Hand-over after the visit to a packer of dry goods. Two people there stack sealed cartons on Euro pallets all day. He wants one six-axis palletizing arm on a pedestal, with controls and gripper included, from our catalogue. We expect 400 a year, mostly to small packing plants with no robot engineer.

What it must do:
- Lift cartons of up to 20 kg, 400 x 300 to 600 x 400 mm and 100 to 400 mm high, all day over two shifts. On the pallet their sides touch, so only the top is free.
- Take them from a conveyor at one end and fill two Euro pallets (1,200 x 800 x 144 mm), one on each side, to 1,500 mm above the floor, pallet included. Six cartons a minute.
- Base within 1,600 x 1,300 mm; the whole station under 400 kg.
- Run from a 230 V, 16 A single-phase socket and shop air of 6 to 8 bar.
- Stand in cardboard dust at up to 35 °C.
- Offer the tool face ISO 9409-1-50-4-M6, since some customers have their own grippers.
- Take a two-channel stop signal from the customer's scanner or fence, and be at rest within 1 s. In a power cut the carton must stay held and sink no more than 10 mm.

The floor is ordinary concrete, not quite level; drilling it is allowed.

On our side: we are a machine shop with a welding bay. None of our mills takes a tall welded frame, so nothing on it can be machined after welding. We have few trained fitters, so the arm should be built and tested in units on the bench, and a joint must be open to service without taking the arm apart.

The designer's answer:

**What the pallets ask of the arm**

1. *Base plan.* An H of two outriggers under a narrow deck leaves a bay on each side. The beams stand 1,030 mm apart, so a pallet goes in with its 800 mm side along the deck. A full base plate would keep the pallets outside it and add their distance to the reach.

2. *Reach.* With the pallet 20 mm off the deck, the farthest carton's centre lies 1,305 mm from the base axis. The tool runs 179 mm to one side of that axis, which leaves 1,293 mm in the arm's plane. The pitch axis is 295 mm above the cups. For a 100 mm carton on the bare pallet it stands 715 mm below the shoulder: √(1,293² + 715²) = 1,477 mm. Links of 850 and 787 mm give 1,637 mm.

3. *Fixed height or lift.* The shoulder stands at 1,254 mm. The top layer at 1,500 mm needs √(1,293² + 541²) = 1,402 mm, also within the links. A lifting column would add an axis and gain nothing here.

**Holding 20 kg at full stretch**

4. *Shoulder load.* Carton and gripper (about 5 kg) give 25 × 9.81 × 1.637 = 401 N m. The arm's own weight adds about 340, so the shoulder holds some 740 N m, or 770 with the wrist pitched out and the 25 kg at the tool face.

5. *Three joint sizes, each used twice.* Six separate sizes would mean six sets of castings and spares. Strain wave gears are short and hollow, so the leads run inside.

| Joints | Load | Motor × ratio × 0.7 | Reducer's mean limit | Rated / peak |
|---|---|---|---|---|
| Base, shoulder | 770 N m held at the shoulder | 7.3 × 160 × 0.7 = 818 | 819 | 815 / 1,030 |
| Elbow, roll | about 295 held at the elbow | 3.6 × 120 × 0.7 = 302 | 315 | 300 / 432 |
| Pitch, tool | 20 kg × 3 m/s² × 0.5 m = 30 | 0.75 × 100 × 0.7 = 52 | 64 | 50 / 105 |

   - The base holds no weight about its upright axis, but its bearing takes the shoulder's tilt, so it shares the large size.
   - With the cups level, the roll joint turns against only 42 N m. Its bearing, however, carries (25 + 4.5) × 9.81 × 0.70 = 203 N m before the forearm's own weight. The small unit's bearing allows 187, the medium one's 450.
   - At 160:1, 110°/s is 2,930 rpm, just under the motor's rated 3,000.

6. *Large joint.* A complete reducer of this size is about 190 mm across and would swell both large housings. The bare gear set is 155 mm, so the housing stays at 176 mm and serves as the gear's case. The output then needs its own crossed roller bearing, 130 x 160 x 15. A lock ring (1,000 N m) and a lock nut (850 N m) clamp its rings against the arm's tilt.

7. *Brakes.* The large one holds 7 × 160 = 1,120 N m, 1.45 times the worst load.

**Joints that are built and tested as units**

8. Motor, bearings, reducer and brake form a cartridge that screws into the housing; in the large joint the gear's cup comes separately, on the output flange. The motor case's flange is clamped dry between reducer and housing. It carries the torque by friction and gives the heat of motor and board to the casting. The cable tube slides in its rear bearing, so board, carrier and encoder rings lift out under the cap, and the brake can be drawn off after them. Motor and reducer leave by the output end, so for them the joint must be parted from its neighbour.

9. Units join by a spigot in a socket, with radial screws (20 M6, 16 M5 or 8 M4), a dowel and an O-ring. Only the socket's floor sets the length. A flanged joint would need bolt heads outside the arm's outline. A silicone band covers the screws.

10. The links are 6061 tubes, 101.6 and 76.2 mm across with 6.35 mm walls, bonded and screwed to cast ends. Even with the full 740 N m on it, the upper tube's skimmed end sees about 21 MPa across its screw holes. The cast nose inside it sees 22 at its threads; notches and fatigue are still to be worked out.

**A stiff pedestal that is never machined after welding**

11. The cabinet could carry the arm, but one of its sides is mostly door and service opening. A 152.4 mm square tube with 9.53 mm walls stands inside it instead. Under 770 N m its top tilts 770,000 × 819 / (210,000 × 1.78×10⁷) = 0.00017 rad, or 0.28 mm at full reach.

12. The column's head stays as welded. A milled adapter plate stands on it on four shims picked to level it, and gives the foot a true seat. Four M16 feet level the base, and four brackets anchor it.

**Gripping from the top only**

13. Clamps need room beside the carton, so the gripper uses vacuum: two bars with 21 bellows cups each. At a vacuum of only 0.3 bar, 42 cups of 37 mm pull 42 × 1,075 × 0.03 = 1,350 N against the carton's 196 N. Each bar has its own ejector and vacuum switch. A 0.6 mm nozzle in each cup limits what a leaking one draws.

**Supply, leads and stopping**

14. A 3 kW, 48 V supply fits the socket's 3.7 kW. Two power cores and a signal cable pass the hollow shafts. Air goes outside, in a 20 mm hose held by four bands, because two 6 mm tubes do not fit through the pitch joint's 11 mm bore. The hose and leads limit the station to ±150° at the base and ±90° at the roll.

15. On a stop the controller brakes, and 0.5 s later a safety relay drops the brakes regardless. At full reach 1,030 − 739 = 291 N m is left to slow about 105 kg m² (estimate): 2.8 rad/s², or 79°/s in 0.5 s. The controller therefore holds the stretched, loaded arm to about 75°/s. When power fails, a latching air valve keeps the ejectors running, but only while the shop's air lasts.

**Bought**

Reducers, frameless motors, brakes, encoders, bearings, seals, cups, ejectors, air unit, electrics, hinges and latch.

**Making, at 400 stations a year**

- Housings (800 of each size): A356, gravity die-cast round a sand core, then machined. The oval barrel and its stub would waste most of a billet.
- Link ends (400 of each): sand-cast A356, turned.
- Caps and lid: moulded ABS, with draft and four screw wells.
- Shafts, flanges, motor cases, carriers: turned, with seats that must run true cut in one holding where possible.
- Base: sawn S235 tube and cut plate, welded. Cabinet: 1.9 mm sheet, laser-cut and bent, welded.
- Vacuum bars: extruded 6063, so chamber and slots need no milling.
- Gaskets and pads: cut on steel-rule dies.

**Assembly**

1. Weld and coat base, column and cabinet; fit feet and brackets.
2. Bolt down the column, lower the cabinet over it, and screw it to the deck's rails through the service opening.
3. Level the adapter plate and bolt on the foot.
4. Build and test the six joints on the bench.
5. Join them from the base outward, threading the leads; screw and band each seam, then close the caps.
6. Fit gripper and hose, and anchor the station.

**Check against the brief**

- 20 kg all day: open until arm and gripper are weighed, since the torques at full reach, 770 of 815 N m and 295 of 300, rest on estimated weights. The elbow's margin is under 2 %, so its motor's temperature is to be tested. At a constant 770 N m and a mean 18°/s the large gear's wave generator is estimated to last about 13,000 h. Reducer data must be confirmed with the supplier.
- Both pallets to 1,500 mm: met, 1,477 of 1,637 mm at the farthest place on the pallet, and √(1,293² + 961²) = 1,611 mm with a 400 mm carton lifted 20 mm clear over a finished top layer. Paths round a full stack are to be tested.
- Cartons: the gripper is 276 x 270 mm, inside the smallest. Grip on dusty board is to be tested.
- Conveyor: met, a 600 mm carton beyond the front brackets has its centre at 743 + 300 = 1,043 mm, nearer than the pallet's 1,305.
- Six a minute: to be tested. At 110°/s two base turns of up to 150° take 2.7 of the 10 s, or 4.0 at the stretched arm's 75°/s, before acceleration.
- Base: met, 1,419 x 1,172 mm over brackets and end caps, 1,450 long with the operator's station stowed for shipping.
- Floor: the feet take up 21 mm of slope; the anchors' pull must be worked out.
- No robot engineer: not shown; the touch panel's menus aren't in the model yet, and packers must try them.
- Mass: about 340 kg by estimate, without the air receiver; to be weighed.
- Socket: met, the supplies give at most 3,000 + 120 W, which leaves 560 of 3,680 W for losses. Air: to be tested; from a 6 bar supply only 0.5 bar is left above the ejectors' 5.5 bar for losses in filter, both valves and tubes.
- Dust and 35 °C: the joints and the service panel are sealed, the door too except at its hinges, and the cabinet's air is filtered; to be tested, after a heat sum for the cabinet. The panel lies on a 3 mm foam strip, since bare sheet would let dust in wherever its welded frame has warped. Ten screws, at most 225 mm apart, press the strip in by 1 mm. Its push, an estimated 0.5 N/mm, bows the 1.9 mm sheet by some 0.5 mm between them; with four screws at the corners it would push the sheet off.
- Tool face: met, four M6 on 50 mm, a 31.5 mm pilot bore and a 6 mm pin hole.
- Stop within 1 s: 0.5 s by calculation. If the controller fails, the brakes alone slow the stretched arm at (1,120 − 739) / 105 = 3.6 rad/s², which makes nearly 1 s from 75°/s, since the drives lose their power only after 0.6 s; this takes the gear's friction to make up for the rotor's inertia. Both are to be tested, once that inertia is in the sum; if it makes over 1 s, the 75°/s must come down. Sinking in a power cut: not shown to stay within 10 mm. With dead motors the stretched arm falls ½ × 739 / 105 × 0.035² × 1,637 = 7 mm while the brakes close and 14 mm more until they stop it, less what friction and rotor save. The boards' capacitors must be sized to hold the motors for those 35 ms.
- Carton held in a power cut: missed. It stays held only while the shop's air lasts, and the compressor may stop with the power. The station must not be released until an air receiver behind a non-return valve, both ahead of the air unit's cock so that this still vents the station, feeds the ejectors long enough to prop the carton. Its volume, its mass and its place outside the cabinet have to be worked out. If each ejector uses 140 Nl/min, the two take 280 Nl in a minute; a receiver that falls from 6 to 5.5 bar gives 0.5 Nl a litre, so it would need 560 l. The carton's weight asks for only 196 / (42 × 1,075) = 0.0043 N/mm², or 0.04 bar of vacuum, so much less pressure may do; how little, on leaking board, is to be measured. The model lacks both the receiver and its non-return valve.
- Two-channel stop input: met, from the signal socket to the safety relay's two-channel input.
- No machining after welding, bench-built units: met, the shims take up 1 mm of slope in 110 mm, and the joints part at their seams.
- Joints open to service: met for board, encoders and brake; missed for motor and reducer, which need a seam of the arm opened. Question to those who set the brief, before the housings' casting dies are ordered: will it do to exchange the whole joint for a bench-tested one at its seams? If not, the housings must be redesigned so that motor and reducer come out under the cap, which would make the joints thicker.

Trade-offs I accept, except the last:
- No axis has a safety-rated speed or force limit, so the scanner or fence is compulsory.
- A tall 20 kg carton tipped on its side asks nearly 110 N m of the pitch joint, above its 105 N m peak, so cartons stay level.
- Door and service panel open into one pallet bay, which must be empty for service.
- Not accepted yet: the large cup's M12 clamp holes leave only 2.25 mm to the ring's rim and 2.05 mm to its bore. The pressure under the screws' heads has to be worked out; if C45 doesn't bear it, the ring needs a harder steel.

design.py (build123d, millimetres) builds the pieces and their assembly, and ends with product, the parts list, where each made piece names the folder of its shop programs. Its other words: bodies: what moves as one, the first standing still; joins: how the copies of a body hold; joints: a tree, each at 0 in the pose drawn; after: joints that move first; holds_by: the pair that keeps a setting, or hand, or load; stops: copies that meet at the end of a range; loops: pins that close a linkage; couples: gears, screws, belts and cables; cables: drawn only; order: each copy with the way it comes from, and how far; show: about six seconds of the product at work; along: threaded on before the wire is fixed; carries: the load of its use; yearly: how many are made in a year; spec: the ratings, loads, sizes and flows of such a product; drives: what moves each axis; tools: tool points with their payload; unit: two parts of one bought reducer or screw. Part 1 of 5:

FILE: design.py
"""Palletizing cobot: a six-axis 20 kg arm with a vacuum gripper, on a column inside its control cabinet."""

from collections import defaultdict
from dataclasses import dataclass
from functools import cache
from math import acos, atan2, copysign, cos, degrees, hypot, radians, sin, sqrt, tan

from build123d import *


# ---------------------------------------------------------------- base
CLEARANCE = 12  # under the outriggers, on the levelling feet
BEAM_W, BEAM_H, BEAM_WALL, BEAM_R = 152.4, 76.2, 7.94, 9.5
FRONT_BEAM_L, REAR_BEAM_L, BEAM_CAP_T = 1166, 742, 3.04
FOOT_INSET, FOOT_ACCESS_D, FOOT_ACCESS_SINK = 42, 25, 26
BUSH_D, BUSH_L, BUSH_COLLAR_D, BUSH_COLLAR_T, LEVEL_M = 24.8, 24, 34, 3, 16
BRACKET_W, BRACKET_H, BRACKET_FOOT, BRACKET_T, BRACKET_R = 70, 72, 42, 4.76, 5
BRACKET_INSET, BRACKET_PITCH, BRACKET_SCREW_Z, ANCHOR_D, ANCHOR_X = 50, 46, 34, 11, 28
BRACKET_SLOT = 22  # the feet may be screwed out this far, and the bracket still reaches the floor
DECK_FRONT, DECK_REAR, DECK_W, DECK_T, DECK_R = -701, 634, 428, 4.76, 5
RAIL, RAIL_WALL, RAIL_R, RAIL_L, RAIL_Y = 82.55, 7.94, 12, 1310, 167
PLATE_T = 19.05
SEAT_L, SEAT_W = 340, 2 * RAIL_Y - RAIL - 0.2  # the rails are pushed up to it for welding
BEAM_TOP = CLEARANCE + BEAM_H
DECK_TOP = BEAM_TOP + RAIL + DECK_T

# ---------------------------------------------------------------- column
COLUMN, COLUMN_WALL, COLUMN_R, COLUMN_TOP = 152.4, 9.53, 14, 1034
SOLE_L, SOLE_W, SOLE_BOLTS = 280, 240, [(x, y) for x in (-115, 0, 115) for y in (-101, 101)]
HEAD, HEAD_T, HEAD_BOLT, CABLE_WAY_D = 176, PLATE_T, 55, 80
SHIM_D, SHIM_T = 37, 1  # four shims, picked to level the adapter plate, take up what welding warps the column
COLUMN_PORT_D, COLUMN_PORT_Z, COLUMN_PORT_Y = 38, 760, 28
ARM_PLUG_D, ARM_PLUG_L, ARM_PLUG_NOSE, ARM_SOCKET_W, ARM_SOCKET_L, ARM_SOCKET_Z, ARM_SOCKET_EAR = 30, 48, (24, 16), 38, 44, 675, (26, 3)  # the plug passes the column's grommet
ADAPTER, ADAPTER_T, ADAPTER_R = 200, 42, 5

# ---------------------------------------------------------------- cabinet
CAB_FRONT, CAB_REAR, CAB_W, CAB_R, SHEET = -206, 624, 348, 25, 1.9
CAB_TOP, SLOPE_X, SLOPE, FOLD_R = COLUMN_TOP - 2, 254, 34, 2
RETURN = 100  # the walls' seams lie this far round the far and the rear corner
OPEN_LOW, OPEN_HIGH, DOOR_GAP = 222, 924, 3
PANEL_X, DOOR_X, DOOR_CUT_X, DOOR_RETURN = (-155, 118), (155, 582), 320, 15.7
PANEL_SCREW_INSET, PANEL_OUT, FRAME_T, FRAME_OUT, FRAME_IN = 13, 2, 4.76, 12, 24  # the service panel stands out of the wall by its pressed seal
FLOOR_T, FLOOR_W, FLOOR_HOLE_D, FLOOR_SCREWS = 4.76, 36, 8, [(x, y) for x in (-120, 100, 585) for y in (-150, 150)]
HINGE_IN, HINGE_DEEP, HINGE_Z, DOOR_SWING = 10, 7, (330, 810), 100
STAY_AT, STAY_L, STAY_RAIL_Y, STAY_Z, STAY_T, STAY_PIN = (318, -158), 230, -138, 235, 3, 6
LATCH_X, LATCH_Z, LATCH_W, LATCH_H, LATCH_CUT = 536, 530, 30, 104, (24, 70)
STOP_L, STOP_LEG, STOP_T, BUFFER_T = 200, 19.05, 3.175, 3
VENT, VENT_CUT, VENT_SCREW, VENT_Z, OUTLET_AT = 150, 124, 68, 402, (40, 660)
SOCKET_Y, SOCKET_Z, NETWORK_Z, ISOLATOR_Z = 105, 238, 290, 334
AIR_UNIT_X, AIR_UNIT_Z, AIR_SCREW_Y, AIR_SCREW_Z, BOWL_X, AIR_PORT_X, AIR_ELBOW, AIR_COCK_L = 50, 501, 30, 530, 37, 70, 18, 42
AIR_BODY, AIR_BODY_Y, AIR_SEAMS, AIR_SEAM, AIR_COVER_SCREWS = (62, 60, 10), (-26, 20), (-15, 14), 1, (47, 45)
SCREEN, SCREEN_CUT, SCREEN_AT, STOP_BUTTON_AT = (150, 200), (126, 176), (200, -25), (200, 115)
RELEASE_BUTTON_AT = (270, 115)
STATION, STATION_AT, STATION_GLAND_AT, STATION_PITCH = (72, 136, 56), (60, 470), (60, 345), 40  # the operator's station, as it is shipped on the rear wall
SEAL_FOOT, SEAL_T, SEAL_PRESS = 6, 3.5, 1.4  # of the door's seal
MOUNT_X, MOUNT_Z, MOUNT_T, MOUNT_GAP, MOUNT_INSET = (175, 565), (240, 740), 4.76, 15, 14
DIN_Z, DIN_L = 665, 370

# ---------------------------------------------------------------- arm
UPPER_ARM, FOREARM = 850, 787
SEAM = 1  # running gap between two modules
SLANT = 15  # of the rims under the caps
CAP_DRAFT, CAP_WALL, CAP_GASKET, CAP_SQUEEZE = 1.5, 2.6, 1, 0.2
WELL_D, WELL_WALL, WELL_FLOOR, LUG_D, LUG_L = 6.2, 1.6, 3, 10, 14
LID_H, LID_ROUND = 20, 14
BAND_T, BAND_STRETCH, FIT = 1.5, 0.6, 0.05
BEARING_TIGHT, HUB_TIGHT = 0.01, 0.04  # ground seats over the bores of bearings (k5), wave generator and brake hub
LEDGE_T, O_RING, O_RING_DEEP, O_RING_WIDE, O_RING_LAND, SPIGOT_LEAD = 5, 1.5, 1.15, 2, 1.8, (0.6, 1.6)
SHOULDER_GAP, DOWEL_FLOAT, DOWEL_SLOT_DEEP = 0.5, 1, 8  # a spigot is a sliding fit, H7/g6, and stops on its socket's floor and nowhere else
FOOT_D, FOOT_H, FOOT_SOLE, FOOT_BORE, FOOT_PCD, FLUTE_D = 200, 81, 10, 146, 186, 16
LOCATING_PIN, FOOT_PIN_DEEP = 6, 10  # the dowels of foot and stem
GLAND_Z, GLAND_SEAT, GLAND_PLATE, GLAND_T, GLAND_SCREWS = 28, 84, (64, 28), 4.76, (52, 16)
UPPER_TUBE_D, FOREARM_TUBE_D, TUBE_WALL, TUBE_LAP, TUBE_SCREW_IN, BOND_LINE = 101.6, 76.2, 6.35, 32, 8, 0.1
TUBE_SKIM = 0.65  # each end of a tube is bored out by this a side, more than the stock tube strays
HOSE_D, HOSE_LIFT = 20, 19
TOOL_FLANGE_D, TOOL_FLANGE_CONE, TOOL_FLANGE_L = (100, 82), 20, 26
ISO_FACE_D, ISO_PCD, ISO_BORE, ISO_PIN = 63, 50, 31.5, 6  # ISO 9409-1-50-4-M6

# Inside every joint
OUTPUT_PROUD, PILOT_L, PLATE_RIM, SEAL_W, SEAL_WEB, BEARING_W, SPRING_W, CASE_LIP, CASE_FLANGE_T, CASE_BOSS = 3, 2, 4, 5, 1.5, 7, 1.2, 2, 6, 2
MOTOR_RING_D, OUTPUT_RING_D, RING_T, RING_GAP, READ_GAP, READER_D, READER_BORE, READER_T, READER_PCD = 54, 36, 4, 0.5, 0.8, 56, 28, 3.7, 44
RING_HUB_H, RING_PLAY, SET_SCREW, SET_SCREW_ANGLES = 4, 0.02, (2.5, 3), (150, 210)  # the set screws face the heel, where the housing's rim lies below them
HEAD_ROOM, MOUTH_R = 1, 3
GEAR_PIN_HOLE = 4.3  # round the reducer's dowel of 4
NOSE_LEAD, NOSE_RELIEF = (1.25, 3), 2  # the lead-in for a lip seal is that of ISO 6194-1
LINER_T, LINER_FLARE, LINER_TIGHT = 0.5, 3, 0.2
CARRIER_T, SKIRT_PLAY, READER_SUNK, TUBE_BEARING_W, RELIEF, NOTCH_W, THERMAL_PAD, THERMAL_SQUEEZE = 6, 0.12, 2, 4, 2.5, 12.7, 0.5, 0.1
BOARD_T, POST_PCD, SPACER_H, SPACER_THREAD = 1.6, 62, 10, 8
KEEPER_D, KEEPER_BORE, KEEPER_ARM, KEEPER_T = 29, 22, 7, 1.52
POST_ANGLES, BRAKE_ANGLES, CARRIER_ANGLES, READER_ANGLES, CASE_ANGLES = (23, 157, 270), (0, 120, 240), (60, 180, 300), (0, 120, 240), (30, 150, 270)
RINGS_TOP = 2 * (RING_GAP + RING_T)  # this and the next two: above the brake
READER_Z = RINGS_TOP + READ_GAP
CARRIER_TOP = READER_Z + READER_T + CARRIER_T
GEAR_SIZE_STEP = 2.54  # a strain wave gear's size is its pitch diameter in tenths of an inch
CUP_WALL, CUP_ROOM, MESH_GAP = 0.7, 2.35, 0.15  # a cup flexspline's wall, and the room round it and round its teeth
FLAT_CUP_FLOOR, FLAT_CUP_BOSS, FLAT_CUP_RACE_END = 23, 64, 20  # inside the medium reducer

# The large joint's gear set (CSG-45-2A) and its crossed roller bearing (13015)
RIGID_T, RIGID_PILOT, CUP_L, CUP_BOSS_T, CUP_BORE, WAVE_SUNK, WAVE_HUB = 19, (124, 4), 53, 4.5, 36, 6, (50, 7)
CUP_CLAMP_T, CUP_CLAMP_PLAY = 8, 0.4
CUP_FLOOR = CUP_BOSS_T - OUTPUT_PROUD
CUP_CLAMP_END = CUP_FLOOR + CUP_CLAMP_T
ROLLER_BORE, ROLLER_D, ROLLER_W, ROLLER_Z, ROLLER, ROLLER_SHOULDERS, ROLLER_PLAY = 130, 160, 15, 8, 7, (137, 152), 0.02
LOCK_RING_M, LOCK_NUT_M, LOCK_NUT_D, LOCK_NUT_T, LOCK_NUT_STEP, THREAD_RELIEF, RELIEF_DEEP = 165, 130, 150, 6, 1, 2.5, 0.25
SPANNER_SLOTS, SPANNER_SLOT_W, SPANNER_SLOT_DEEP, SPANNER_SLOT_START = 8, 6.35, 2, 72
LOW_HEAD_H, LOW_HEAD_KEY, LOW_HEAD_SOCKET = 5, 6, 3.8  # DIN 6912 M8
ROLLER_END = ROLLER_Z + ROLLER_W


@dataclass(frozen=True, eq=False)
class Stage:
    """A power stage: a board on an aluminium carrier, which takes its heat and holds the encoder's reader and the cable tube's bearing."""
    name: str
    d: float  # of board, pad and carrier
    bore: float  # of the board
    skirt: tuple  # outside and bore, round the brake
    brake_l: float
    tube: tuple  # the cable tube's outside, bore and seats
    liner_l: float  # of the liner in it
    bearing: tuple  # the tube's: number and outside
    nose: tuple  # of the rotor shaft round that tube, and the outside of the seal that runs on it
    relief_d: float  # of the pockets in carrier and pad under the terminals' pins
    sockets: dict  # x, y, how high plug or lug stands on the board, and the angle at which its lead passes the edge

    screw_pcd = property(lambda g: sum(g.skirt) / 2)
    foot = property(lambda g: -g.brake_l - CASE_BOSS)


# Each screw terminal stands a lug's length and a bend of three diameters from where its lead turns down, and further from the next than a lug can swing
TERMINALS = ("plus", "minus", "U", "V", "W")
DRIVE = Stage("drive", d=106, bore=20, skirt=(106, 89), brake_l=18, tube=(22.225, 18, 20), liner_l=165, bearing=(6704, 27), nose=(30, 40), relief_d=17,
              sockets={"plus": (36, -1.5, 7, -2), "minus": (29, -22, 7, -22), "U": (-20, 37, 7, 97), "V": (0, 37, 7, 90), "W": (20, 37, 7, 83), "winding": (32.5, 34, 7, 70),
                       "stub bus": (13, -42, 9, -30), "shaft bus": (13, -32.5, 9, None), "brake": (-16, -42, 9, 265), "encoder": (-3, -45, 7, 275)})
WRIST = Stage("wrist", d=84, bore=14, skirt=(72, 59), brake_l=16, tube=(15.875, 12, 15), liner_l=135, bearing=(6702, 21), nose=(22, 32), relief_d=13,
              sockets={"plus": (33.5, 0, 5, 33), "minus": (26, -21, 5, 1), "motor": (4, 34, 18, 119), "winding": (19, 31.5, 7, 80),
                       "stub bus": (13, -31, 9, -11), "shaft bus": (10.5, -22, 9, None), "brake": (-23, -26, 9, 265), "encoder": (-11, -34, 7, 275)})


@dataclass(frozen=True)
class Joint:
    """One size of joint module. Its z runs along the barrel from the output end; the side stub points along +x."""
    name: str
    r: float  # barrel at the output end
    step: float  # where the barrel swells to its oval
    side: float  # oval: half width
    heel: float  # oval: away from the stub
    toe: float  # oval: toward the stub
    wall: float
    neck: float  # output end to the stub's axis
    stub: float  # barrel's axis to the stub's face
    stub_r: float
    blend: float  # radius between stub and barrel
    rim: float  # output end to the middle of the slanted rim
    top: float  # output end to the cap's face
    cap_round: float
    lugs: tuple  # (x, y) of the cap screws on one side
    spigot: float
    spigot_wall: float  # of a link's end
    socket: float  # depth
    ledge: float  # bore behind the socket
    band: float  # width
    seam_screws: tuple  # count, thread, length
    pin: int
    dish: tuple  # diameter and depth of the output flange's hollow
    cup: bool  # the reducer's flexspline is a cup and turns the output; else it is a hat, and is held
    gear_type: str
    gear_size: int
    ratio: int
    gear_d: float
    gear_l: float  # output end to the reducer's back
    race_d: float  # of its crossed roller bearing
    plate_d: float  # of the bearing plate, which the reducer's back shuts in
    gear_pilot: float  # bore of the ring that reducer and motor case are screwed to
    ring: float  # back of that ring
    gear_screws: tuple  # count, thread, length, circle
    case_screw_l: float
    output_d: float
    output_screws: tuple
    wave: tuple  # diameter, front
    stator: tuple  # outside, bore, front, length, end turns
    case_d: float
    lead_slot: float  # width
    lead_d: float  # of the motor's lead, or of each of its three cores
    lead_r: float  # the leads pass the board's edge on this radius
    journal: float
    bearing_d: float
    spring: tuple  # the wave spring's waves and free height
    shaft_bore: float
    brake_d: float
    brake_screws: tuple
    stage: Stage
    rating: tuple  # rated N m, peak N m, degrees a second
    gear_set: bool = False  # the gear's three parts are bought bare: the housing is their case, and the output flange runs in a crossed roller bearing in its mouth

    seam_in = property(lambda s: s.band / 2 + 0.5)
    seam_seat = property(lambda s: s.stub_r - BAND_T - SINK - BUTTON_HEAD[s.seam_screws[1]][1])  # from the socket's axis to the flats under the seam's screws
    flat_w = property(lambda s: BUTTON_HEAD[s.seam_screws[1]][0] + HEAD_ROOM)
    web = property(lambda s: s.dish[1] - s.socket - SEAM)
    tube = property(lambda s: s.stage.tube)
    gear_seat = property(lambda s: s.gear_l + CASE_FLANGE_T)
    mouth = property(lambda s: max(s.gear_d, s.gear_screws[3] + HEAD_D[s.gear_screws[1]] + 2 * HEAD_ROOM))  # the housing's bore round the heads of the reducer's screws
    output_back = property(lambda s: s.wave[1] - 1.5)
    nose_tip = property(lambda s: s.output_back - SEAL_W - NOSE_RELIEF + 0.5)
    teeth_end = property(lambda s: s.wave[1] + 6)  # the output's toothed ring reaches this far over the wave generator
    pitch_r = property(lambda s: s.gear_size * GEAR_SIZE_STEP / 2)
    wave_front = property(lambda s: s.wave[1] - WAVE_HUB[1] * s.gear_set)
    wave_back = property(lambda s: s.gear_l - WAVE_SUNK * s.gear_set)
    plate_rim = property(lambda s: s.gear_l if s.gear_set else s.gear_l + PILOT_L)  # the bearing plate's front, at its rim and at its hub
    plate_hub = property(lambda s: s.wave_back + PILOT_L)
    front_bearing = property(lambda s: s.plate_hub + SEAL_W + SEAL_WEB + SPRING_W)
    stack = property(lambda s: (s.stator[2] + s.stator[4], s.stator[2] + s.stator[3] - s.stator[4]))
    stator_end = property(lambda s: s.stator[2] + s.stator[3])
    rear_bearing = property(lambda s: s.stator_end + 1.5 + CASE_LIP)
    case_end = property(lambda s: s.rear_bearing + BEARING_W)
    brake_end = property(lambda s: s.case_end + s.stage.brake_l)
    ring_seat = property(lambda s: s.journal - 3.5)  # bore of the motor's encoder ring
    output_ring = property(lambda s: s.brake_end + RINGS_TOP - RING_T)
    board = property(lambda s: s.brake_end + CARRIER_TOP + THERMAL_PAD - THERMAL_SQUEEZE)


# Everything from the spigot on is inside
# The reducers have the catalogue's sizes and limits (mean torque, repeated peak, momentary peak, tilting moment, in N m):
#   large: cup set CSG-45-160-2A, rigid gear 155 across, 57 long: 819, 1147, 2033;  medium: flat cup unit CSD-40-120-2UH, 126 x 52: 315, 432, 765, 450;  small: hat type 20, 100:1, 90 x 33: 64, 107, 191, 187.
# Rated torque is the lesser of the reducer's mean torque and the motor's times the ratio at 70 %. The large joint's peak is set by its drive's current limit.
# Each brake holds one and a half times its joint's load, and slips under the momentary peak.
# The controller slows shoulder and base as the reach grows, so that they stop within the safety relay's 0.5 s, and keeps each under its motor's rated power.
# Each motor case's flange is clamped dry, and the seams grip by friction.
LARGE = Joint("large", r=88, step=44, side=91, heel=100, toe=93, wall=5, neck=96, stub=112, stub_r=86, blend=8, rim=158, top=206, cap_round=14, lugs=((54, 54), (-62, 52)),
              spigot=150, spigot_wall=20, socket=20, ledge=134, band=18, seam_screws=(20, 6, 16), pin=6, dish=(32, 9),
              cup=True, gear_type="CSG-45-160-2A, cup", gear_size=45, ratio=160, gear_d=155, gear_l=54, race_d=144.5, plate_d=123, gear_pilot=126, ring=73, gear_screws=(16, 8, 40, 140), case_screw_l=20,
              output_d=72, output_screws=(8, 12, 30, 54), wave=(112.7, 30), stator=(120, 76, 59.5, 42, 7), case_d=125, lead_slot=19.05, lead_d=4.2, lead_r=70,
              journal=40, bearing_d=52, spring=(5, 2.5), shaft_bore=24, brake_d=88, brake_screws=(3, 4, 20, 78), stage=DRIVE, rating=(815, 1030, 110), gear_set=True)
MEDIUM = Joint("medium", r=68, step=38, side=71, heel=84, toe=72, wall=4.5, neck=84, stub=89, stub_r=67, blend=6, rim=139, top=180, cap_round=13, lugs=((42, 43), (-52, 40)),
               spigot=116, spigot_wall=16, socket=17, ledge=102, band=15, seam_screws=(16, 5, 12), pin=5, dish=(80, 8),
               cup=True, gear_type="CSD-40-120-2UH, flat cup", gear_size=40, ratio=120, gear_d=126, gear_l=49, race_d=96, plate_d=105, gear_pilot=108, ring=66, gear_screws=(12, 5, 50, 117.5), case_screw_l=35,
               output_d=88, output_screws=(12, 6, 16, 66), wave=(100, 36), stator=(94, 62, 60.5, 40, 7), case_d=106, lead_slot=19.05, lead_d=3.6, lead_r=62,
               journal=35, bearing_d=47, spring=(5, 2.2), shaft_bore=24, brake_d=84, brake_screws=(3, 4, 20, 72), stage=DRIVE, rating=(300, 432, 178))
SMALL = Joint("small", r=52, step=36, side=56, heel=62, toe=54, wall=4, neck=74, stub=69, stub_r=51, blend=5, rim=120, top=162, cap_round=17, lugs=((35, 35), (-38, 30)),
              spigot=86, spigot_wall=13, socket=14, ledge=74, band=13, seam_screws=(8, 4, 10), pin=4, dish=(60, 6),
              cup=False, gear_type="hat", gear_size=20, ratio=100, gear_d=90, gear_l=30, race_d=70, plate_d=63, gear_pilot=77, ring=44, gear_screws=(12, 3, 30, 84), case_screw_l=20,
              output_d=62, output_screws=(8, 4, 12, 48), wave=(50, 18), stator=(60, 40, 48.5, 28, 6), case_d=72, lead_slot=12.7, lead_d=4, lead_r=46,
              journal=25, bearing_d=37, spring=(3, 3), shaft_bore=18, brake_d=58, brake_screws=(3, 3, 16, 50), stage=WRIST, rating=(50, 105, 178))
MARK_D, MARK_DEEP = 3, 0.8  # the dimples that face the housings' zero marks


@dataclass(frozen=True)
class LinkEnd:
    """A trumpet between a module (z = 0 at the seam) and a link's tube."""
    joint: Joint
    length: float
    collar: float  # straight length at the wide end
    waist: float  # radius half way along the flare
    tube_d: float
    female: bool = False
    dimples: tuple = ()  # their angles on the collar


SHOULDER_END = LinkEnd(LARGE, 123, 8, 60, UPPER_TUBE_D, dimples=(315,))
ELBOW_END = LinkEnd(MEDIUM, 94, 5, 58, UPPER_TUBE_D)
ROLL_END = LinkEnd(MEDIUM, 111, 19, 46, FOREARM_TUBE_D, female=True)
WRIST_END = LinkEnd(SMALL, 77, 5, 42, FOREARM_TUBE_D)
END_WALL, END_NOSE_WALL = 5, 6
UPPER_TUBE_L = UPPER_ARM - LARGE.stub - MEDIUM.stub - SHOULDER_END.length - ELBOW_END.length
FOREARM_TUBE_L = FOREARM - MEDIUM.neck - SEAM - SMALL.stub - ROLL_END.length - WRIST_END.length

# ---------------------------------------------------------------- gripper
STEM_D, STEM_L, STEM_FLANGE_T, STEM_HUB = 25, 84, 7, (36, 6)
STEM_FOOT, STEM_TAPER, STEM_SEAT, STEM_PIN_R = (39, 10), 30, 4, 13.5
STEM_PILOT_PLAY = 0.1  # in the tool flange's bore, so that pilot and pin go in together
BRIDGE_L, BRIDGE_W, BRIDGE_T, BRIDGE_R = 260, 130, 12, 3
CLIP_AT, CLIP_TURN, CLIP_REACH, CLIP_W, CLIP_T = (-58, -76), 145, 20, 12, 1.6  # holds the hose's end on the bridge
SPACER_X, SPACER_L, SPACER_W, SPACER_T = 46, 226, 25.4, 12.7
BAR_L, BAR_W, BAR_H, BAR_Y, BAR_WALL, BAR_FLOOR, BAR_SLOT_Y = 244, 126, 43, 72, 2.2, 5, 30
BLOCK_SCREW, BAR_SCREWS = "ISO4762 M4x16", [(y, z) for y in (-57, 57) for z in (7, 36)]
BLOCK_T, BLOCK_RECESS, BLOCK_GASKET_T, BLOCK_GASKET = 15, 6.4, 1, 0.8  # the gasket as cut, and as squeezed
PAD_T, PAD_UNDER_CUP = 2, 1.6  # likewise
CUP_D, CUP_H, CUP_PITCH, CUP_COUNT, CUP_NOZZLE = 37, 46, (38, 40), (7, 3), 0.6
G18, G18_PITCH = 9.728, 0.907  # G1/8 pipe thread
EXHAUST_D, EXHAUST_Y, EJECTOR_Z, EJECTOR_SCREW_Y, SWITCH_Y = 14, 19, 20, 35, 46

# ---------------------------------------------------------------- shared features
PITCH = {2.5: 0.45, 3: 0.5, 4: 0.7, 5: 0.8, 6: 1, 8: 1.25, 10: 1.5, 12: 1.75, 16: 2, 20: 1.5, 22: 1.5, 30: 1.5, LOCK_NUT_M: 1.5, LOCK_RING_M: 1.5, G18: G18_PITCH}
FREE = {3: 3.4, 4: 4.5, 5: 5.5, 6: 6.6, 8: 9, 10: 11, 12: 13.5}
HEAD_D = {3: 5.5, 4: 7, 5: 8.5, 6: 10, 8: 13, 10: 16, 12: 18}
BUTTON_HEAD = {4: (7.6, 2.2), 5: (9.5, 2.75), 6: (10.5, 3.3)}  # ISO 7380 diameter and height
COUNTERSUNK, SINK = 2.24, 0.4  # ISO 10642 head over thread; heads lie this far under a curved face
UP, DOWN = (0, 0, 1), (0, 0, -1)
BASE = (Align.CENTER, Align.CENTER, Align.MIN)


@dataclass(frozen=True)
class Bore:
    """A drilled hole from a point on a face. thread: length tapped; sink: countersink's diameter; recess: counterbore's diameter and depth."""
    at: tuple
    way: tuple
    d: float
    depth: float
    thread: float = 0
    sink: float = 0
    recess: tuple = ()
    reamed: bool = False
    through: bool = True

    core = property(lambda b: round(b.d - PITCH[b.d] + 0.001, 1) if b.thread else b.d)


def tapped(at, way, m, length, through=False):
    return Bore(at, way, m, length if through else length + 3 * PITCH[m], thread=length, through=through)


def dowelled(at, way, d, depth, through=False, tight=False):
    """A reamed hole; the one that keeps the dowel is reamed under size."""
    return Bore(at, way, round(d - 0.02 * tight, 2), depth, reamed=True, through=through)


def polar(r, angle, z=0):
    return (r * cos(radians(angle)), r * sin(radians(angle)), z)


def spread(count):
    """Angles of a ring of screws; 0 stays free for the dowel."""
    return [(k + 0.5) * 360 / count for k in range(count)]


def corners(a, b):
    return [(i * a / 2, j * b / 2) for i in (-1, 1) for j in (-1, 1)]


def broken(points):
    """An outline's corners; one with a third number is chamfered by it."""
    out = []
    for k, p in enumerate(points):
        for q in (points[k - 1], points[(k + 1) % len(points)]) if len(p) == 3 else ():
            share = p[2] / hypot(q[0] - p[0], q[1] - p[1])
            out.append((p[0] + (q[0] - p[0]) * share, p[1] + (q[1] - p[1]) * share))
        out += [p] * (len(p) != 3)
    return out


def outline(points, plane=Plane.XY):
    """A face through the points; (a, b, None, None) lies on an arc between its neighbours."""
    points = broken(points)
    spots = [plane.from_local_coords((p[0], p[1], 0)) for p in points]
    edges = []
    for k, p in enumerate(points):
        following = (k + 1) % len(points)
        if len(p) == 4:
            edges.append(Edge.make_three_point_arc(spots[k - 1], spots[k], spots[following]))
        elif len(points[following]) != 4 and (spots[k] - spots[following]).length > 1e-6:
            edges.append(Edge.make_line(spots[k], spots[following]))
    return Face(Wire(edges))


def section(points):
    """Half section (radius, z) of a round piece."""
    return outline(points, Plane.XZ)


def ring_section(outside, bore, z0, z1, *edge):
    return section([(d / 2, z, *edge) for d, z in ((bore, z0), (outside, z0), (outside, z1), (bore, z1))])


def drill(bores):
    """Takes the holes out of the piece that is being built."""
    cutters = []
    for b in bores:
        r, core, lead = b.d / 2, b.core / 2, 1.5
        mouth = [(b.recess[0] / 2, -lead), (b.recess[0] / 2, b.recess[1]), (r, b.recess[1])] if b.recess else [(b.sink / 2, -lead), (b.sink / 2, 0), (r, b.sink / 2 - r)] if b.sink else [(r, -lead)]
        if b.through:
            end = [(r, b.depth + lead), (0, b.depth + lead)]
        else:
            end = [(r, b.thread), (core, b.thread)] * bool(b.thread) + [(core, b.depth), (0, b.depth + core * tan(radians(31)))]
        cutters.append(Plane(b.at, z_dir=b.way) * Rot(0, 0, 25) * Solid.revolve(section([(0, -lead), *mouth, *end]), 360, Axis.Z))
    add(cutters, mode=Mode.SUBTRACT)


def block(x, y, z, mode=Mode.ADD):
    """A box between the given limits, in the piece that is being built."""
    add(Solid.make_box(x[1] - x[0], y[1] - y[0], z[1] - z[0], Plane((x[0], y[0], z[0]))), mode=mode)


def peg(at, way, d, length, mode=Mode.ADD):
    """A cylinder from a point, in the piece that is being built."""
    add(Solid.make_cylinder(d / 2, length, Plane(at, z_dir=way)), mode=mode)


def radial_slots(places, way, depth):
    """Takes slots for locating pins out of the piece that is being built. They point at its axis, so they clock it and leave its place to a round hole or a pilot"""
    for x, y, z in places:
        with BuildSketch(Plane((x, y, z), x_dir=(x, y, 0), z_dir=way)) as slot:
            SlotCenterToCenter(DOWEL_FLOAT, LOCATING_PIN + FIT)
        extrude(slot.sketch, depth, mode=Mode.SUBTRACT)


def flange_section(t, r, leg, plane):
    """A sheet's right-angled bend and leg: the sheet arrives along +x with its outer face on y = 0, and the leg points to -y."""
    out, k = r + t, sqrt(0.5)
    return outline([(0, 0), (out * k, out * (k - 1), None, None), (out, -out), (out, -leg), (r, -leg), (r, -out), (r * k, r * k - out, None, None), (0, -t)], plane)


def fold_down(flat, edges, t, r, leg):
    """Bends a leg down from the named edges of a sheet (corners anticlockwise, outer face on z = 0). edges: {number: how far the leg runs on past its bend, to close the corners; negative, if it stops short}."""
    for k, ear in edges.items():
        a, b = Vector(*flat[k]), Vector(*flat[(k + 1) % len(flat)])
        along = (b - a).normalized()
        across = Plane(a, x_dir=along.cross(Vector(UP)), z_dir=-along)
        extrude(flange_section(t, r, leg, across.offset(min(ear, 0))), (b - a).length + 2 * min(ear, 0), along)
        if ear > 0:
            extrude(outline([(r, -r - t - 1), (r + t, -r - t - 1), (r + t, -leg), (r, -leg)], across.offset(ear)), (b - a).length + 2 * ear, along)


# ================================================================ housings and caps
FULLNESS, SWELL_L, SWELL_SUNK = 2.3, 45, 2


def oval(s, z, swell=1.0, inset=0.0, start=0.0, slanted=False):
    """The barrel's outline at z. swell: 0 a circle, 1 the full oval; past the stub's axis it leans in by the caps' draft."""
    lean = max(0, z - s.neck) * tan(radians(CAP_DRAFT))
    side, heel, toe = (s.r - start + (v - s.r + start) * swell - lean - inset for v in (s.side, s.heel, s.toe))
    power, points = 2 / (2 + (FULLNESS - 2) * swell), []
    for k in range(24):
        c, n = cos(radians(180 + 15 * k)), sin(radians(180 + 15 * k))
        norm = (abs(c) ** (2 / power) + abs(n) ** (2 / power)) ** (power / 2)
        x = (toe - heel) / 2 + (toe + heel) / 2 * c / norm
        points.append(Vector(x, side * n / norm, z + slanted * x * tan(radians(SLANT))))
    return Face(Wire([Edge.make_spline(points, periodic=True, parameters=list(range(25)))]))


def rim_plane(s, lift=0.0):
    return Plane((0, 0, s.rim + lift), x_dir=(cos(radians(SLANT)), 0, sin(radians(SLANT))), z_dir=(-sin(radians(SLANT)), 0, cos(radians(SLANT))))


def rim_z(s, x):
    return s.rim + x * tan(radians(SLANT))


def lug_places(s):
    return [(x, y * side) for x, y in s.lugs for side in (1, -1)]


def levels(z0, z1, step=9):
    count = round((z1 - z0) / step)
    return [z0 + (z1 - z0) * k / count for k in range(count + 1)]


@cache
def barrel_skin(s):
    """The oval part of a housing's outside, running on past the rim."""
    z0 = s.step - 4
    return Solid.make_loft([oval(s, z, 1 - max(0, 1 - (z - z0) / SWELL_L) ** 3, start=SWELL_SUNK).outer_wire() for z in levels(z0, rim_z(s, s.toe) + 12)])


@cache
def barrel_room(s):
    """The room inside it."""
    ease = lambda t: min(max(t, 0), 1) ** 2 * (3 - 2 * min(max(t, 0), 1))
    return Solid.make_loft([oval(s, z, ease((z - s.step + 4) / 32), s.wall).outer_wire() for z in levels(s.ring, rim_z(s, s.toe) + 16)])


@cache
def housing_outside(s, stock=0.0):
    """Barrel and stub, blended where they meet; stock lengthens the three ends that are machined."""
    on_stub = lambda edge: all(abs(hypot((edge @ t).Y, (edge @ t).Z - s.neck) - s.stub_r) < 0.01 for t in (0.2, 0.5, 0.8))
    with BuildPart() as outside:
        peg((0, 0, -stock), UP, 2 * s.r, s.step + 6 + stock)
        add(barrel_skin(s))
        peg((0, 0, s.neck), (1, 0, 0), 2 * s.stub_r, s.stub + stock)
        fillet(outside.edges().filter_by(GeomType.BSPLINE).filter_by(on_stub), s.blend)
        split(bisect_by=rim_plane(s, stock), keep=Keep.BOTTOM)
    return outside.part


@cache
def housing_room(s):
    """What the sand core leaves hollow, short of the machined bores."""
    floor = s.stub - s.socket - LEDGE_T
    with BuildPart() as stub_room:
        peg((s.r / 4, 0, s.neck), (1, 0, 0), 2 * (s.stub_r - s.wall), floor - s.r / 4)
        split(bisect_by=rim_plane(s, -8), keep=Keep.BOTTOM)
        peg((s.r / 2, 0, s.neck), (1, 0, 0), s.ledge, s.stub - s.socket - s.r / 2 + 1)
        peg((0, 0, 0), UP, 2 * s.r + 2, s.ring, Mode.SUBTRACT)  # the barrel's wall runs on round the reducer
    with BuildPart() as room:
        add(barrel_room(s))
        add(stub_room.part)
        for x, y in lug_places(s):
            with BuildSketch(Plane.XY.offset(rim_z(s, x) - LUG_L)):
                with Locations((x, y + copysign(20, y))):
                    SlotCenterToCenter(40, LUG_D, rotation=90)
            extrude(amount=70, mode=Mode.SUBTRACT)
    return room.part


def stub_plane(s):
    """The stub's face, looking out of its socket."""
    return Plane((s.stub, 0, s.neck), x_dir=UP, z_dir=(1, 0, 0))


def seam_flats(s):
    """What is milled from a socket whose face is z = 0 to give each screw a flat, on which its head floats"""
    with BuildSketch(Plane.XY.offset(-s.seam_in)) as waste:
        Circle(s.stub_r)
        RegularPolygon(s.seam_seat, s.seam_screws[0], major_radius=False, mode=Mode.SUBTRACT)
    return waste.sketch


def socket_holes(s, plane=Plane.XY):
    """Button screws and the dowel round a socket whose face is the plane; they lie under the band"""
    (count, m, _), outside = s.seam_screws, s.stub_r - BAND_T
    place = lambda r, a: (tuple(plane.from_local_coords(polar(r, a, -s.seam_in))), tuple(plane.from_local_coords(polar(-1, a)) - plane.origin))
    return [Bore(*place(s.seam_seat, a), FREE[m], s.seam_seat - s.spigot / 2) for a in spread(count)] + [dowelled(*place(outside, 0), s.pin, outside - s.spigot / 2, True, tight=True)]


def finish_socket(s, plane):
    """Takes the flats and the O-ring's groove out of the socket whose face is the plane. The ring lies behind the holes"""
    groove = ring_section(s.spigot + 2 * O_RING_DEEP, s.spigot - 1, O_RING_LAND - s.socket, O_RING_LAND + O_RING_WIDE - s.socket)
    revolve(plane * groove, Axis(plane.origin, plane.z_dir), mode=Mode.SUBTRACT)
    extrude(plane * seam_flats(s), s.flat_w / 2, both=True, mode=Mode.SUBTRACT)


def spigot_holes(s, z):
    """The seam's tapped holes in a spigot: all blind, so that none leads past the O-ring."""
    count, m, length = s.seam_screws
    r = (s.spigot - FIT) / 2
    grip = length - (s.seam_seat - r) + 2 * PITCH[m]
    return [tapped(polar(r, a, z), polar(-1, a), m, round(grip, 1)) for a in spread(count)]


def dowel_slot(s, z):
    """Takes the dowel's slot out of the spigot that is being built: it clocks the seam, and leaves it free along the axis"""
    with BuildSketch(Plane((s.spigot / 2, 0, z), x_dir=UP, z_dir=(1, 0, 0))) as slot:
        SlotCenterToCenter(DOWEL_FLOAT, s.pin + FIT)
    extrude(slot.sketch, -DOWEL_SLOT_DEEP, mode=Mode.SUBTRACT)


def mouth_depth(s):
    return gear_screw_seat(s) + HEAD_ROOM


def gear_bore(s):
    """Room for the screws' heads, which runs out in a radius that leads into the seat of reducer and motor case; then their pilot"""
    sweep = degrees(acos(1 - (s.mouth - s.gear_d) / 2 / MOUTH_R))
    on_arc = lambda a: (s.mouth / 2 - MOUTH_R * (1 - cos(radians(a))), mouth_depth(s) + MOUTH_R * sin(radians(a)))
    step = [on_arc(0), (*on_arc(sweep / 2), None, None), on_arc(sweep)] * (s.mouth > s.gear_d)
    return section([(0, -1), (s.mouth / 2 + 1.5, -1), (s.mouth / 2, 0.5), *step, (s.gear_d / 2, s.gear_seat), (s.gear_pilot / 2, s.gear_seat, 0.5), (s.gear_pilot / 2, s.ring + 2), (0, s.ring + 2)])


def gear_set_seats(s):
    """From the mouth: the lock ring's thread and its relief, the crossed roller bearing's seat (H7), the seat of rigid gear and motor case, and the way for the motor"""
    thread, seat, relief_end = LOCK_RING_M / 2, (ROLLER_D + ROLLER_PLAY) / 2, ROLLER_Z + PITCH[LOCK_RING_M]
    relief = [(thread, relief_end - THREAD_RELIEF), (thread + RELIEF_DEEP, relief_end - THREAD_RELIEF), (thread + RELIEF_DEEP, relief_end)]
    return [(thread, 0), *relief, (seat, relief_end, 0.5), (seat, ROLLER_END), (s.gear_d / 2, ROLLER_END, 0.5), (s.gear_d / 2, s.gear_seat), (s.gear_pilot / 2, s.gear_seat, 0.5), (s.gear_pilot / 2, s.ring + 2)]


def gear_set_bore(s):
    return section([(0, -1), (LOCK_RING_M / 2, -1), *gear_set_seats(s)[1:], (0, s.ring + 2)])


def gear_holes(s):
    """The bore centres the reducer and the dry flange carries its torque. Its dowel only lines up the screws, and has room in its hole"""
    count, m, _, circle = s.gear_screws
    return [tapped(polar(circle / 2, a, s.gear_seat), UP, m, s.ring - s.gear_seat, True) for a in spread(count)] + [Bore((0, circle / 2, s.gear_seat), UP, GEAR_PIN_HOLE, 5, through=False)]


def lug_holes(s):
    return [tapped((x, y, rim_z(s, x)), DOWN, 3, 8) for x, y in lug_places(s)]


def zero_mark(s):
    """The dimple by which the joint is set to zero."""
    return Bore(polar(s.r, 20, 8), polar(-1, 20), 4, 0.8, through=False)


def counter_mark(s, plane, r):
    """The dimple that it is turned to, beside the band of the socket whose face is the plane"""
    return Bore(tuple(plane.from_local_coords((0, r, -s.band - MARK_D / 2 - 0.7))), tuple(-plane.y_dir), MARK_D, MARK_DEEP, through=False)


def housing_holes(s):
    return gear_holes(s) + socket_holes(s, stub_plane(s)) + lug_holes(s) + [zero_mark(s), counter_mark(s, stub_plane(s), s.stub_r)]


def housing(s):
    with BuildPart() as casting:
        add(housing_outside(s))
        add(housing_room(s), mode=Mode.SUBTRACT)
        revolve(gear_set_bore(s) if s.gear_set else gear_bore(s), Axis.Z, mode=Mode.SUBTRACT)
        # socket for the next module's spigot, and the step that its band lies in
        socket = [(0, 1), (s.spigot / 2 + 2, 1), (s.spigot / 2, -1), (s.spigot / 2, -s.socket), (0, -s.socket)]
        for cut in (section(socket), ring_section(2 * s.stub_r + s.blend, 2 * (s.stub_r - BAND_T), -s.band, 1)):
            revolve(stub_plane(s) * cut, Axis(stub_plane(s).origin, (1, 0, 0)), mode=Mode.SUBTRACT)
        finish_socket(s, stub_plane(s))
        drill(housing_holes(s))
    return casting.part


def make_large_housing():
    return housing(LARGE)


def make_medium_housing():
    return housing(MEDIUM)


def make_small_housing():
    return housing(SMALL)


@cache
def cap_body(s, wall=0.0, lid=False):
    """A cap's outside, or with a wall its room, running on below the rim. The lid's face is parallel to the rim."""
    top, edge = (s.rim + LID_H, LID_ROUND) if lid else (s.top, s.cap_round)
    low = (s.rim if lid else rim_z(s, -s.heel)) - 4 - 2 * bool(wall)
    rows = [(z, 0) for z in levels(low, top - edge, 4 if lid else 5)]
    rows += [(top - edge + (edge - wall) * sin(radians(a)), (edge - wall) * (1 - cos(radians(a)))) for a in (14, 28, 42, 56, 70, 84)]
    rows[-1] = (top - wall, rows[-1][1])
    return Solid.make_loft([oval(s, z, inset=wall + inward, slanted=lid).outer_wire() for z, inward in rows])


def well_floor(s, x):
    return round(rim_z(s, x) + CAP_GASKET + WELL_FLOOR, 1)


def cap_wells(s, wall=0.0):
    """The four screw wells, or with a wall the posts round them."""
    wells = []
    for x, y in lug_places(s):
        floor, r, taper = well_floor(s, x), WELL_D / 2 + wall, tan(radians(0.75))
        foot = [(0, floor - 12), (r - 12 * taper, floor - 12)] if wall else [(0, floor - 8), (FREE[3] / 2 - 0.1, floor - 8), (FREE[3] / 2 + 0.05, floor), (r, floor)]
        wells.append(Pos(x, y) * Solid.revolve(section([*foot, (r + (s.top + 2 - floor) * taper, s.top + 2), (0, s.top + 2)]), 360, Axis.Z))
    return wells

def gate_pad(s, lid=False):
    """A small flat at the heel of the rim, where the gate is cut off"""
    x = round(((s.rim if lid else rim_z(s, -s.heel)) - s.neck) * tan(radians(CAP_DRAFT)) - s.heel - 0.1, 1)
    return Solid.make_box(1.5, 5, 5, Plane((x, -2.5, rim_z(s, x) + CAP_GASKET - 2.8)))


def cap(s, lid=False):
    with BuildPart() as room:
        add(cap_body(s, CAP_WALL, lid))
        add(cap_wells(s, WELL_WALL), mode=Mode.SUBTRACT)
    with BuildPart() as shell:
        add([cap_body(s, 0.0, lid), gate_pad(s, lid)])
        split(bisect_by=rim_plane(s, CAP_GASKET - CAP_SQUEEZE), keep=Keep.TOP)
        add(room.part, mode=Mode.SUBTRACT)
        add(cap_wells(s), mode=Mode.SUBTRACT)
    return shell.part


def make_base_lid():
    return cap(LARGE, lid=True)


def make_large_cap():
    return cap(LARGE)


def make_medium_cap():
    return cap(MEDIUM)


def make_small_cap():
    return cap(SMALL)


def cap_gasket(s):
    """Cut flat, to the rim's outline"""
    along = cos(radians(SLANT))
    edge = lambda inset: Face(Wire([Edge.make_spline([Vector(p.X / along, p.Y, 0) for p in (oval(s, s.rim, inset=inset).edge().position_at(k / 24) for k in range(24))], periodic=True)]))
    with BuildPart() as opening:
        extrude(edge(s.wall + 0.8), CAP_GASKET, UP)
        with BuildSketch():
            with Locations(*[(x / along, y + copysign(20, y)) for x, y in lug_places(s)]):
                SlotCenterToCenter(40, LUG_D, rotation=90)
        extrude(amount=CAP_GASKET, mode=Mode.SUBTRACT)
    with BuildPart() as gasket:
        extrude(edge(0.6), CAP_GASKET, UP)
        add(opening.part, mode=Mode.SUBTRACT)
        with Locations(*[(x / along, y) for x, y in lug_places(s)]):
            Hole(2)
    return gasket.part


def make_large_gasket():
    return cap_gasket(LARGE)


def make_medium_gasket():
    return cap_gasket(MEDIUM)


def make_small_gasket():
    return cap_gasket(SMALL)


def seam_band(s):
    """At its free size. Stretched on, it lies flush, shut in between its step's shoulder and the next module."""
    with BuildPart() as band:
        revolve(ring_section(2 * s.stub_r - BAND_STRETCH, 2 * (s.stub_r - BAND_T) - BAND_STRETCH, 0, s.band - 0.5), Axis.Z)
    return band.part


def make_large_band():
    return seam_band(LARGE)


def make_medium_band():
    return seam_band(MEDIUM)


def make_small_band():
    return seam_band(SMALL)


# ================================================================ inside the joints
def spigot_tip(s, z):
    """A spigot's end at z, with its lead-in for the socket's O-ring."""
    r = (s.spigot - FIT) / 2
    return [(r - SPIGOT_LEAD[0], z), (r, z + SPIGOT_LEAD[1])]


def flange_back(s):
    """The side of an output flange that takes the reducer's output ring and the cable tube."""
    return [(s.output_d / 2, -0.5, 0.5), (s.output_d / 2, -OUTPUT_PROUD), (s.tube[2] / 2, -OUTPUT_PROUD, 0.3)]


def flange_drum(s):
    """The side of an output flange that takes a bare flexspline: a drum round its cup, with the crossed roller bearing's shoulder, seat (k5) and lock nut's thread."""
    shoulder, seat, thread, bore = ROLLER_SHOULDERS[0] / 2, (ROLLER_BORE + BEARING_TIGHT) / 2, LOCK_NUT_M / 2, s.pitch_r + CUP_ROOM
    neck, seat_end, end = thread - PITCH[LOCK_NUT_M] * 0.6 - RELIEF_DEEP, ROLLER_END - THREAD_RELIEF, ROLLER_END + LOCK_NUT_T
    return [(shoulder, -0.5), (shoulder, ROLLER_Z, 0.3), (seat, ROLLER_Z), (seat, seat_end, 0.5), (neck, seat_end), (neck, ROLLER_END), (thread, ROLLER_END), (thread, end, 0.8),
            (bore, end, 0.5), (bore, -OUTPUT_PROUD, 1.5)]


def output_flange_profile(s):
    tip = -SEAM - s.socket
    spigot = [(s.dish[0] / 2, tip, 0.5), *spigot_tip(s, tip), ((s.spigot - FIT) / 2, -0.5, 0.5)]
    if s.gear_set:
        return [*spigot, *flange_drum(s), (s.dish[0] / 2, -OUTPUT_PROUD, 0.5)]
    return [(s.tube[2] / 2, s.web, 0.5), (s.dish[0] / 2, s.web), *spigot, *flange_back(s)]


def output_dowel(s):
    return dowelled((s.output_screws[3] / 2, 0, -OUTPUT_PROUD), DOWN, 4, -OUTPUT_PROUD - s.web, True)


def output_flange_holes(s):
    count, m, _, circle = s.output_screws
    if s.gear_set:  # the screws come from inside the cup; their thread locker keeps the grease in
        return [tapped(polar(circle / 2, a, -OUTPUT_PROUD), DOWN, m, SEAM + s.socket - OUTPUT_PROUD, True) for a in spread(count)]
    return [Bore(polar(circle / 2, a, -OUTPUT_PROUD), DOWN, FREE[m], -OUTPUT_PROUD - s.web) for a in spread(count)] + [output_dowel(s)]


def output_flange(s):
    with BuildPart() as flange:
        revolve(section(output_flange_profile(s)), Axis.Z)
        drill(output_flange_holes(s))
        drill(spigot_holes(s, -SEAM - s.seam_in))
        dowel_slot(s, -SEAM - s.seam_in)
    return flange.part


def make_large_flange():
    return output_flange(LARGE)


def make_medium_flange():
    return output_flange(MEDIUM)


def make_small_flange():
    return output_flange(SMALL)


def pilot_sleeve_seats():
    """The ground diameters (radius, from, to): in the output flange, in the flexspline's boss and its clamp ring, and the inner seal's track."""
    s, collar = LARGE, CUP_CLAMP_END - 0.5
    return [((s.dish[0] + HUB_TIGHT) / 2, s.web, -OUTPUT_PROUD), ((CUP_BORE - RING_PLAY) / 2, -OUTPUT_PROUD, collar), (s.stage.nose[0] / 2, collar, s.wave[1] - 1)]


def pilot_sleeve_profile():
    s, ((foot, low, shoulder), (pilot, _, collar), (track, _, tip)) = LARGE, pilot_sleeve_seats()
    return [(s.tube[2] / 2, low, 0.5), (foot, low, 0.5), (foot, shoulder), (pilot, shoulder), (pilot, collar, 0.5), (track, collar), (track, tip - NOSE_LEAD[1]), (track - NOSE_LEAD[0], tip),
            (s.shaft_bore / 2, tip, 0.3), (s.shaft_bore / 2, shoulder), (s.tube[2] / 2, shoulder, 0.3)]


def make_pilot_sleeve():
    """Pressed into the large output flange up to its collar. It centres the flexspline, takes the cable tube, and is the hardened track of the seal in the wave generator."""
    with BuildPart() as sleeve:
        revolve(section(pilot_sleeve_profile()), Axis.Z)
    return sleeve.part


def cup_clamp_profile():
    bore, boss = (CUP_BORE + CUP_CLAMP_PLAY) / 2, LARGE.output_d / 2
    return [(bore, CUP_FLOOR, 0.5), (boss, CUP_FLOOR, 0.5), (boss, CUP_CLAMP_END, 0.3), (bore, CUP_CLAMP_END, 0.3)]


def cup_clamp_holes():
    count, m, _, circle = LARGE.output_screws
    return [Bore(polar(circle / 2, a, CUP_CLAMP_END), DOWN, FREE[m], CUP_CLAMP_T) for a in spread(count)]


def make_cup_clamp_ring():
    """Spreads the screws' force over the flexspline's boss, and gives them length to stretch. Its chamfered edge stays off the diaphragm."""
    with BuildPart() as ring:
        revolve(section(cup_clamp_profile()), Axis.Z)
        drill(cup_clamp_holes())
    return ring.part


def lock_ring_profile():
    bore, thread = ROLLER_SHOULDERS[1] / 2, LOCK_RING_M / 2
    return [(bore, 0, 0.3), (thread, 0, 0.8), (thread, ROLLER_Z, 0.8), (bore, ROLLER_Z, 0.3)]


def lock_nut_profile():
    thread, shoulder, outside, step, end = LOCK_NUT_M / 2, ROLLER_SHOULDERS[0] / 2, LOCK_NUT_D / 2, ROLLER_END + LOCK_NUT_STEP, ROLLER_END + LOCK_NUT_T
    return [(thread, ROLLER_END), (shoulder, ROLLER_END, 0.3), (shoulder, step), (outside, step, 0.3), (outside, end, 0.3), (thread, end)]


def slotted_ring(profile, face):
    """A threaded ring with slots for a tube spanner in its face at that z."""
    with BuildPart() as ring:
        revolve(section(profile), Axis.Z)
        with BuildSketch(Plane.XY.offset(face)):
            with PolarLocations(LOCK_RING_M / 2, SPANNER_SLOTS):
                SlotCenterToCenter(LOCK_RING_M - 2 * SPANNER_SLOT_START, SPANNER_SLOT_W)
        extrude(amount=SPANNER_SLOT_DEEP, both=True, mode=Mode.SUBTRACT)
    return ring.part


def make_bearing_lock_ring():
    """Goes over the output flange's spigot into the large housing's mouth, and clamps the crossed roller bearing's outer ring; tightened to 1000 N m with thread locker, so that the arm's tilt doesn't lift it."""
    return slotted_ring(lock_ring_profile(), 0)


def make_bearing_lock_nut():
    """Clamps the inner ring on the large output flange, and is stepped clear of the seal and the outer ring; tightened to 850 N m with thread locker."""
    return slotted_ring(lock_nut_profile(), ROLLER_END + LOCK_NUT_T)


def tool_flange_profile():
    s, face = SMALL, -TOOL_FLANGE_L
    return [(s.tube[2] / 2, face + 8, 0.5), (ISO_BORE / 2, face + 8), (ISO_BORE / 2, face, 0.5), (ISO_FACE_D / 2, face, 0.5), (ISO_FACE_D / 2, -TOOL_FLANGE_CONE), (TOOL_FLANGE_D[1] / 2, -TOOL_FLANGE_CONE),
            (TOOL_FLANGE_D[0] / 2, -5), (TOOL_FLANGE_D[0] / 2, -0.5, 0.5), *flange_back(s)]


def tool_face_holes():
    """ISO 9409-1-50-4-M6, and the screws into the reducer."""
    count, m, _, circle = SMALL.output_screws
    face = -TOOL_FLANGE_L
    return ([tapped(polar(ISO_PCD / 2, a, face), UP, 6, 11) for a in spread(4)] + [dowelled((-ISO_PCD / 2, 0, face), UP, ISO_PIN, 8)]
            + [Bore(polar(circle / 2, a, face), UP, FREE[m], TOOL_FLANGE_L - OUTPUT_PROUD, recess=(8, SMALL.web - face)) for a in spread(count)])


def tool_back_holes():
    """The reducer's dowel, and the dimple that faces the housing's zero mark."""
    return [dowelled(output_dowel(SMALL).at, DOWN, 4, 7), Bore((0, TOOL_FLANGE_D[0] / 2, -3), (0, -1, 0), MARK_D, MARK_DEEP, through=False)]


def make_tool_flange():
    with BuildPart() as flange:
        revolve(section(tool_flange_profile()), Axis.Z)
        drill(tool_face_holes() + tool_back_holes())
    return flange.part


def cable_tube_profile(s):
    outside, bore, seat = (d / 2 for d in s.tube)
    end = s.brake_end + CARRIER_TOP - 1
    return [(bore, s.web, 0.4), (seat - FIT / 2, s.web, 0.3), (seat - FIT / 2, -OUTPUT_PROUD), (outside, -OUTPUT_PROUD), (outside, s.output_ring), (seat - RING_PLAY / 2, s.output_ring), (seat - RING_PLAY / 2, end, 0.3), (bore, end, 0.4)]


def cable_tube(s):
    """Bonded into the output flange up to its shoulder; it keeps the wires off the fast shaft. Its far end is a slip fit (g6) in the encoder's ring and the carrier's bearing,
    so that the carrier lifts off and the flange draws out."""
    with BuildPart() as tube:
        revolve(section(cable_tube_profile(s)), Axis.Z)
    return tube.part


def make_large_cable_tube():
    return cable_tube(LARGE)


def make_medium_cable_tube():
    return cable_tube(MEDIUM)


def make_small_cable_tube():
    return cable_tube(SMALL)


def rotor_seats(s):
    """The ground diameters (radius, from, to): the inner seal's track (a gear set has that on its pilot sleeve), wave generator, outer seal and front bearing, rear bearing, brake hub."""
    bearing, hub = (s.journal + BEARING_TIGHT) / 2, (s.journal - 2 + HUB_TIGHT) / 2
    track = [] if s.gear_set else [(s.stage.nose[0] / 2, s.nose_tip, s.wave[1])]
    return [*track, (hub, s.wave[1], s.wave_back), (bearing, s.wave_back, s.front_bearing + BEARING_W),
            (bearing, s.rear_bearing, s.case_end - 0.3), (hub, s.case_end - 0.3, s.brake_end + RING_GAP)]


def rotor_shaft_profile(s):
    """From the nose, whose cone opens the inner seal's lip: two seats, magnets, collar, two seats, encoder ring."""
    j, collar, end, seats = s.journal / 2, s.stack[1], s.brake_end + RING_GAP + RING_T, rotor_seats(s)[-4:]
    (track, tip, track_end), ring = rotor_seats(s)[0], (s.ring_seat - RING_PLAY) / 2
    nose = [] if s.gear_set else [(track - NOSE_LEAD[0], tip), (track, tip + NOSE_LEAD[1]), (track, track_end)]
    front = [p for r, a, b in seats[:2] for p in ((r, a, 0.3), (r, b))]
    rear = [p for r, a, b in seats[2:] for p in ((r, a), (r, b, 0.3))]
    return [(s.shaft_bore / 2, tip, 0.2), *nose, *front, (j + 1.9, seats[1][2], 0.3), (j + 1.9, collar), (j + 3.5, collar), (j + 3.5, collar + 3), (j + 1.9, collar + 3), (j + 1.9, s.rear_bearing),
            *rear, (ring, seats[3][2]), (ring, end, 0.3), (s.shaft_bore / 2, end, 0.4)]


def rotor_shaft(s):
    with BuildPart() as shaft:
        revolve(section(rotor_shaft_profile(s)), Axis.Z)
    return shaft.part


def make_large_rotor_shaft():
    return rotor_shaft(LARGE)


def make_medium_rotor_shaft():
    return rotor_shaft(MEDIUM)


def make_small_rotor_shaft():
    return rotor_shaft(SMALL)


def motor_case_profile(s):
    """Its flange is clamped between reducer and housing, and so gives the motor's and the board's heat to the housing. The boss at its back centres the carrier."""
    stator, seat, pilot, boss = s.stator[0] / 2, (s.bearing_d + 0.02) / 2, (s.gear_pilot - 0.2) / 2, (s.stage.skirt[1] - SKIRT_PLAY) / 2
    recess, wall, shoulder = s.plate_rim + PLATE_RIM, s.rear_bearing - CASE_LIP, s.case_end - CASE_BOSS
    if s.gear_set:  # one bore of the housing centres both the rigid gear and this rim
        rim, neck = (s.gear_d - FIT) / 2, [(s.case_d / 2, s.gear_seat)]
    else:
        rim, neck = (s.gear_d - 0.4) / 2, [(pilot, s.gear_seat), (pilot, s.gear_seat + 5, 0.5), (s.case_d / 2, s.gear_seat + 5)]
    return [(s.plate_d / 2, s.gear_l, 0.3), (rim, s.gear_l, 0.3), (rim, s.gear_seat, 0.5), *neck, (s.case_d / 2, shoulder, 0.5),
            (boss, shoulder), (boss, s.case_end, 0.4), (seat, s.case_end, 0.4), (seat, s.rear_bearing), (seat - 2.5, s.rear_bearing), (seat - 2.5, wall), (stator - 1.5, wall),
            (stator - 1.5, s.stack[1]), (stator, s.stack[1]), (stator, recess, 0.3), (s.plate_d / 2, recess)]


def case_angles(s):
    """Each midway between two of the reducer's screws."""
    step = 360 / s.gear_screws[0]
    return [round(a / step) * step for a in CASE_ANGLES]


def case_flange_holes(s):
    """For the reducer's screws and dowel, and for the three screws that keep the drive together outside its housing.
    The reducer's nose or the housing's bore centres the case, so the dowel has room. The small case's rim is too narrow for that; its dowel lies near enough to the nose to go into a reamed hole."""
    count, m, _, circle = s.gear_screws
    pin = (0, circle / 2, s.gear_l)
    pin_hole = dowelled(pin, UP, 4, CASE_FLANGE_T, True) if s is SMALL else Bore(pin, UP, GEAR_PIN_HOLE, CASE_FLANGE_T)
    return ([Bore(polar(circle / 2, a, s.gear_l), UP, FREE[m], CASE_FLANGE_T) for a in spread(count)] + [pin_hole]
            + [tapped(polar(circle / 2, a, s.gear_l), UP, 3, CASE_FLANGE_T, True) for a in case_angles(s)])
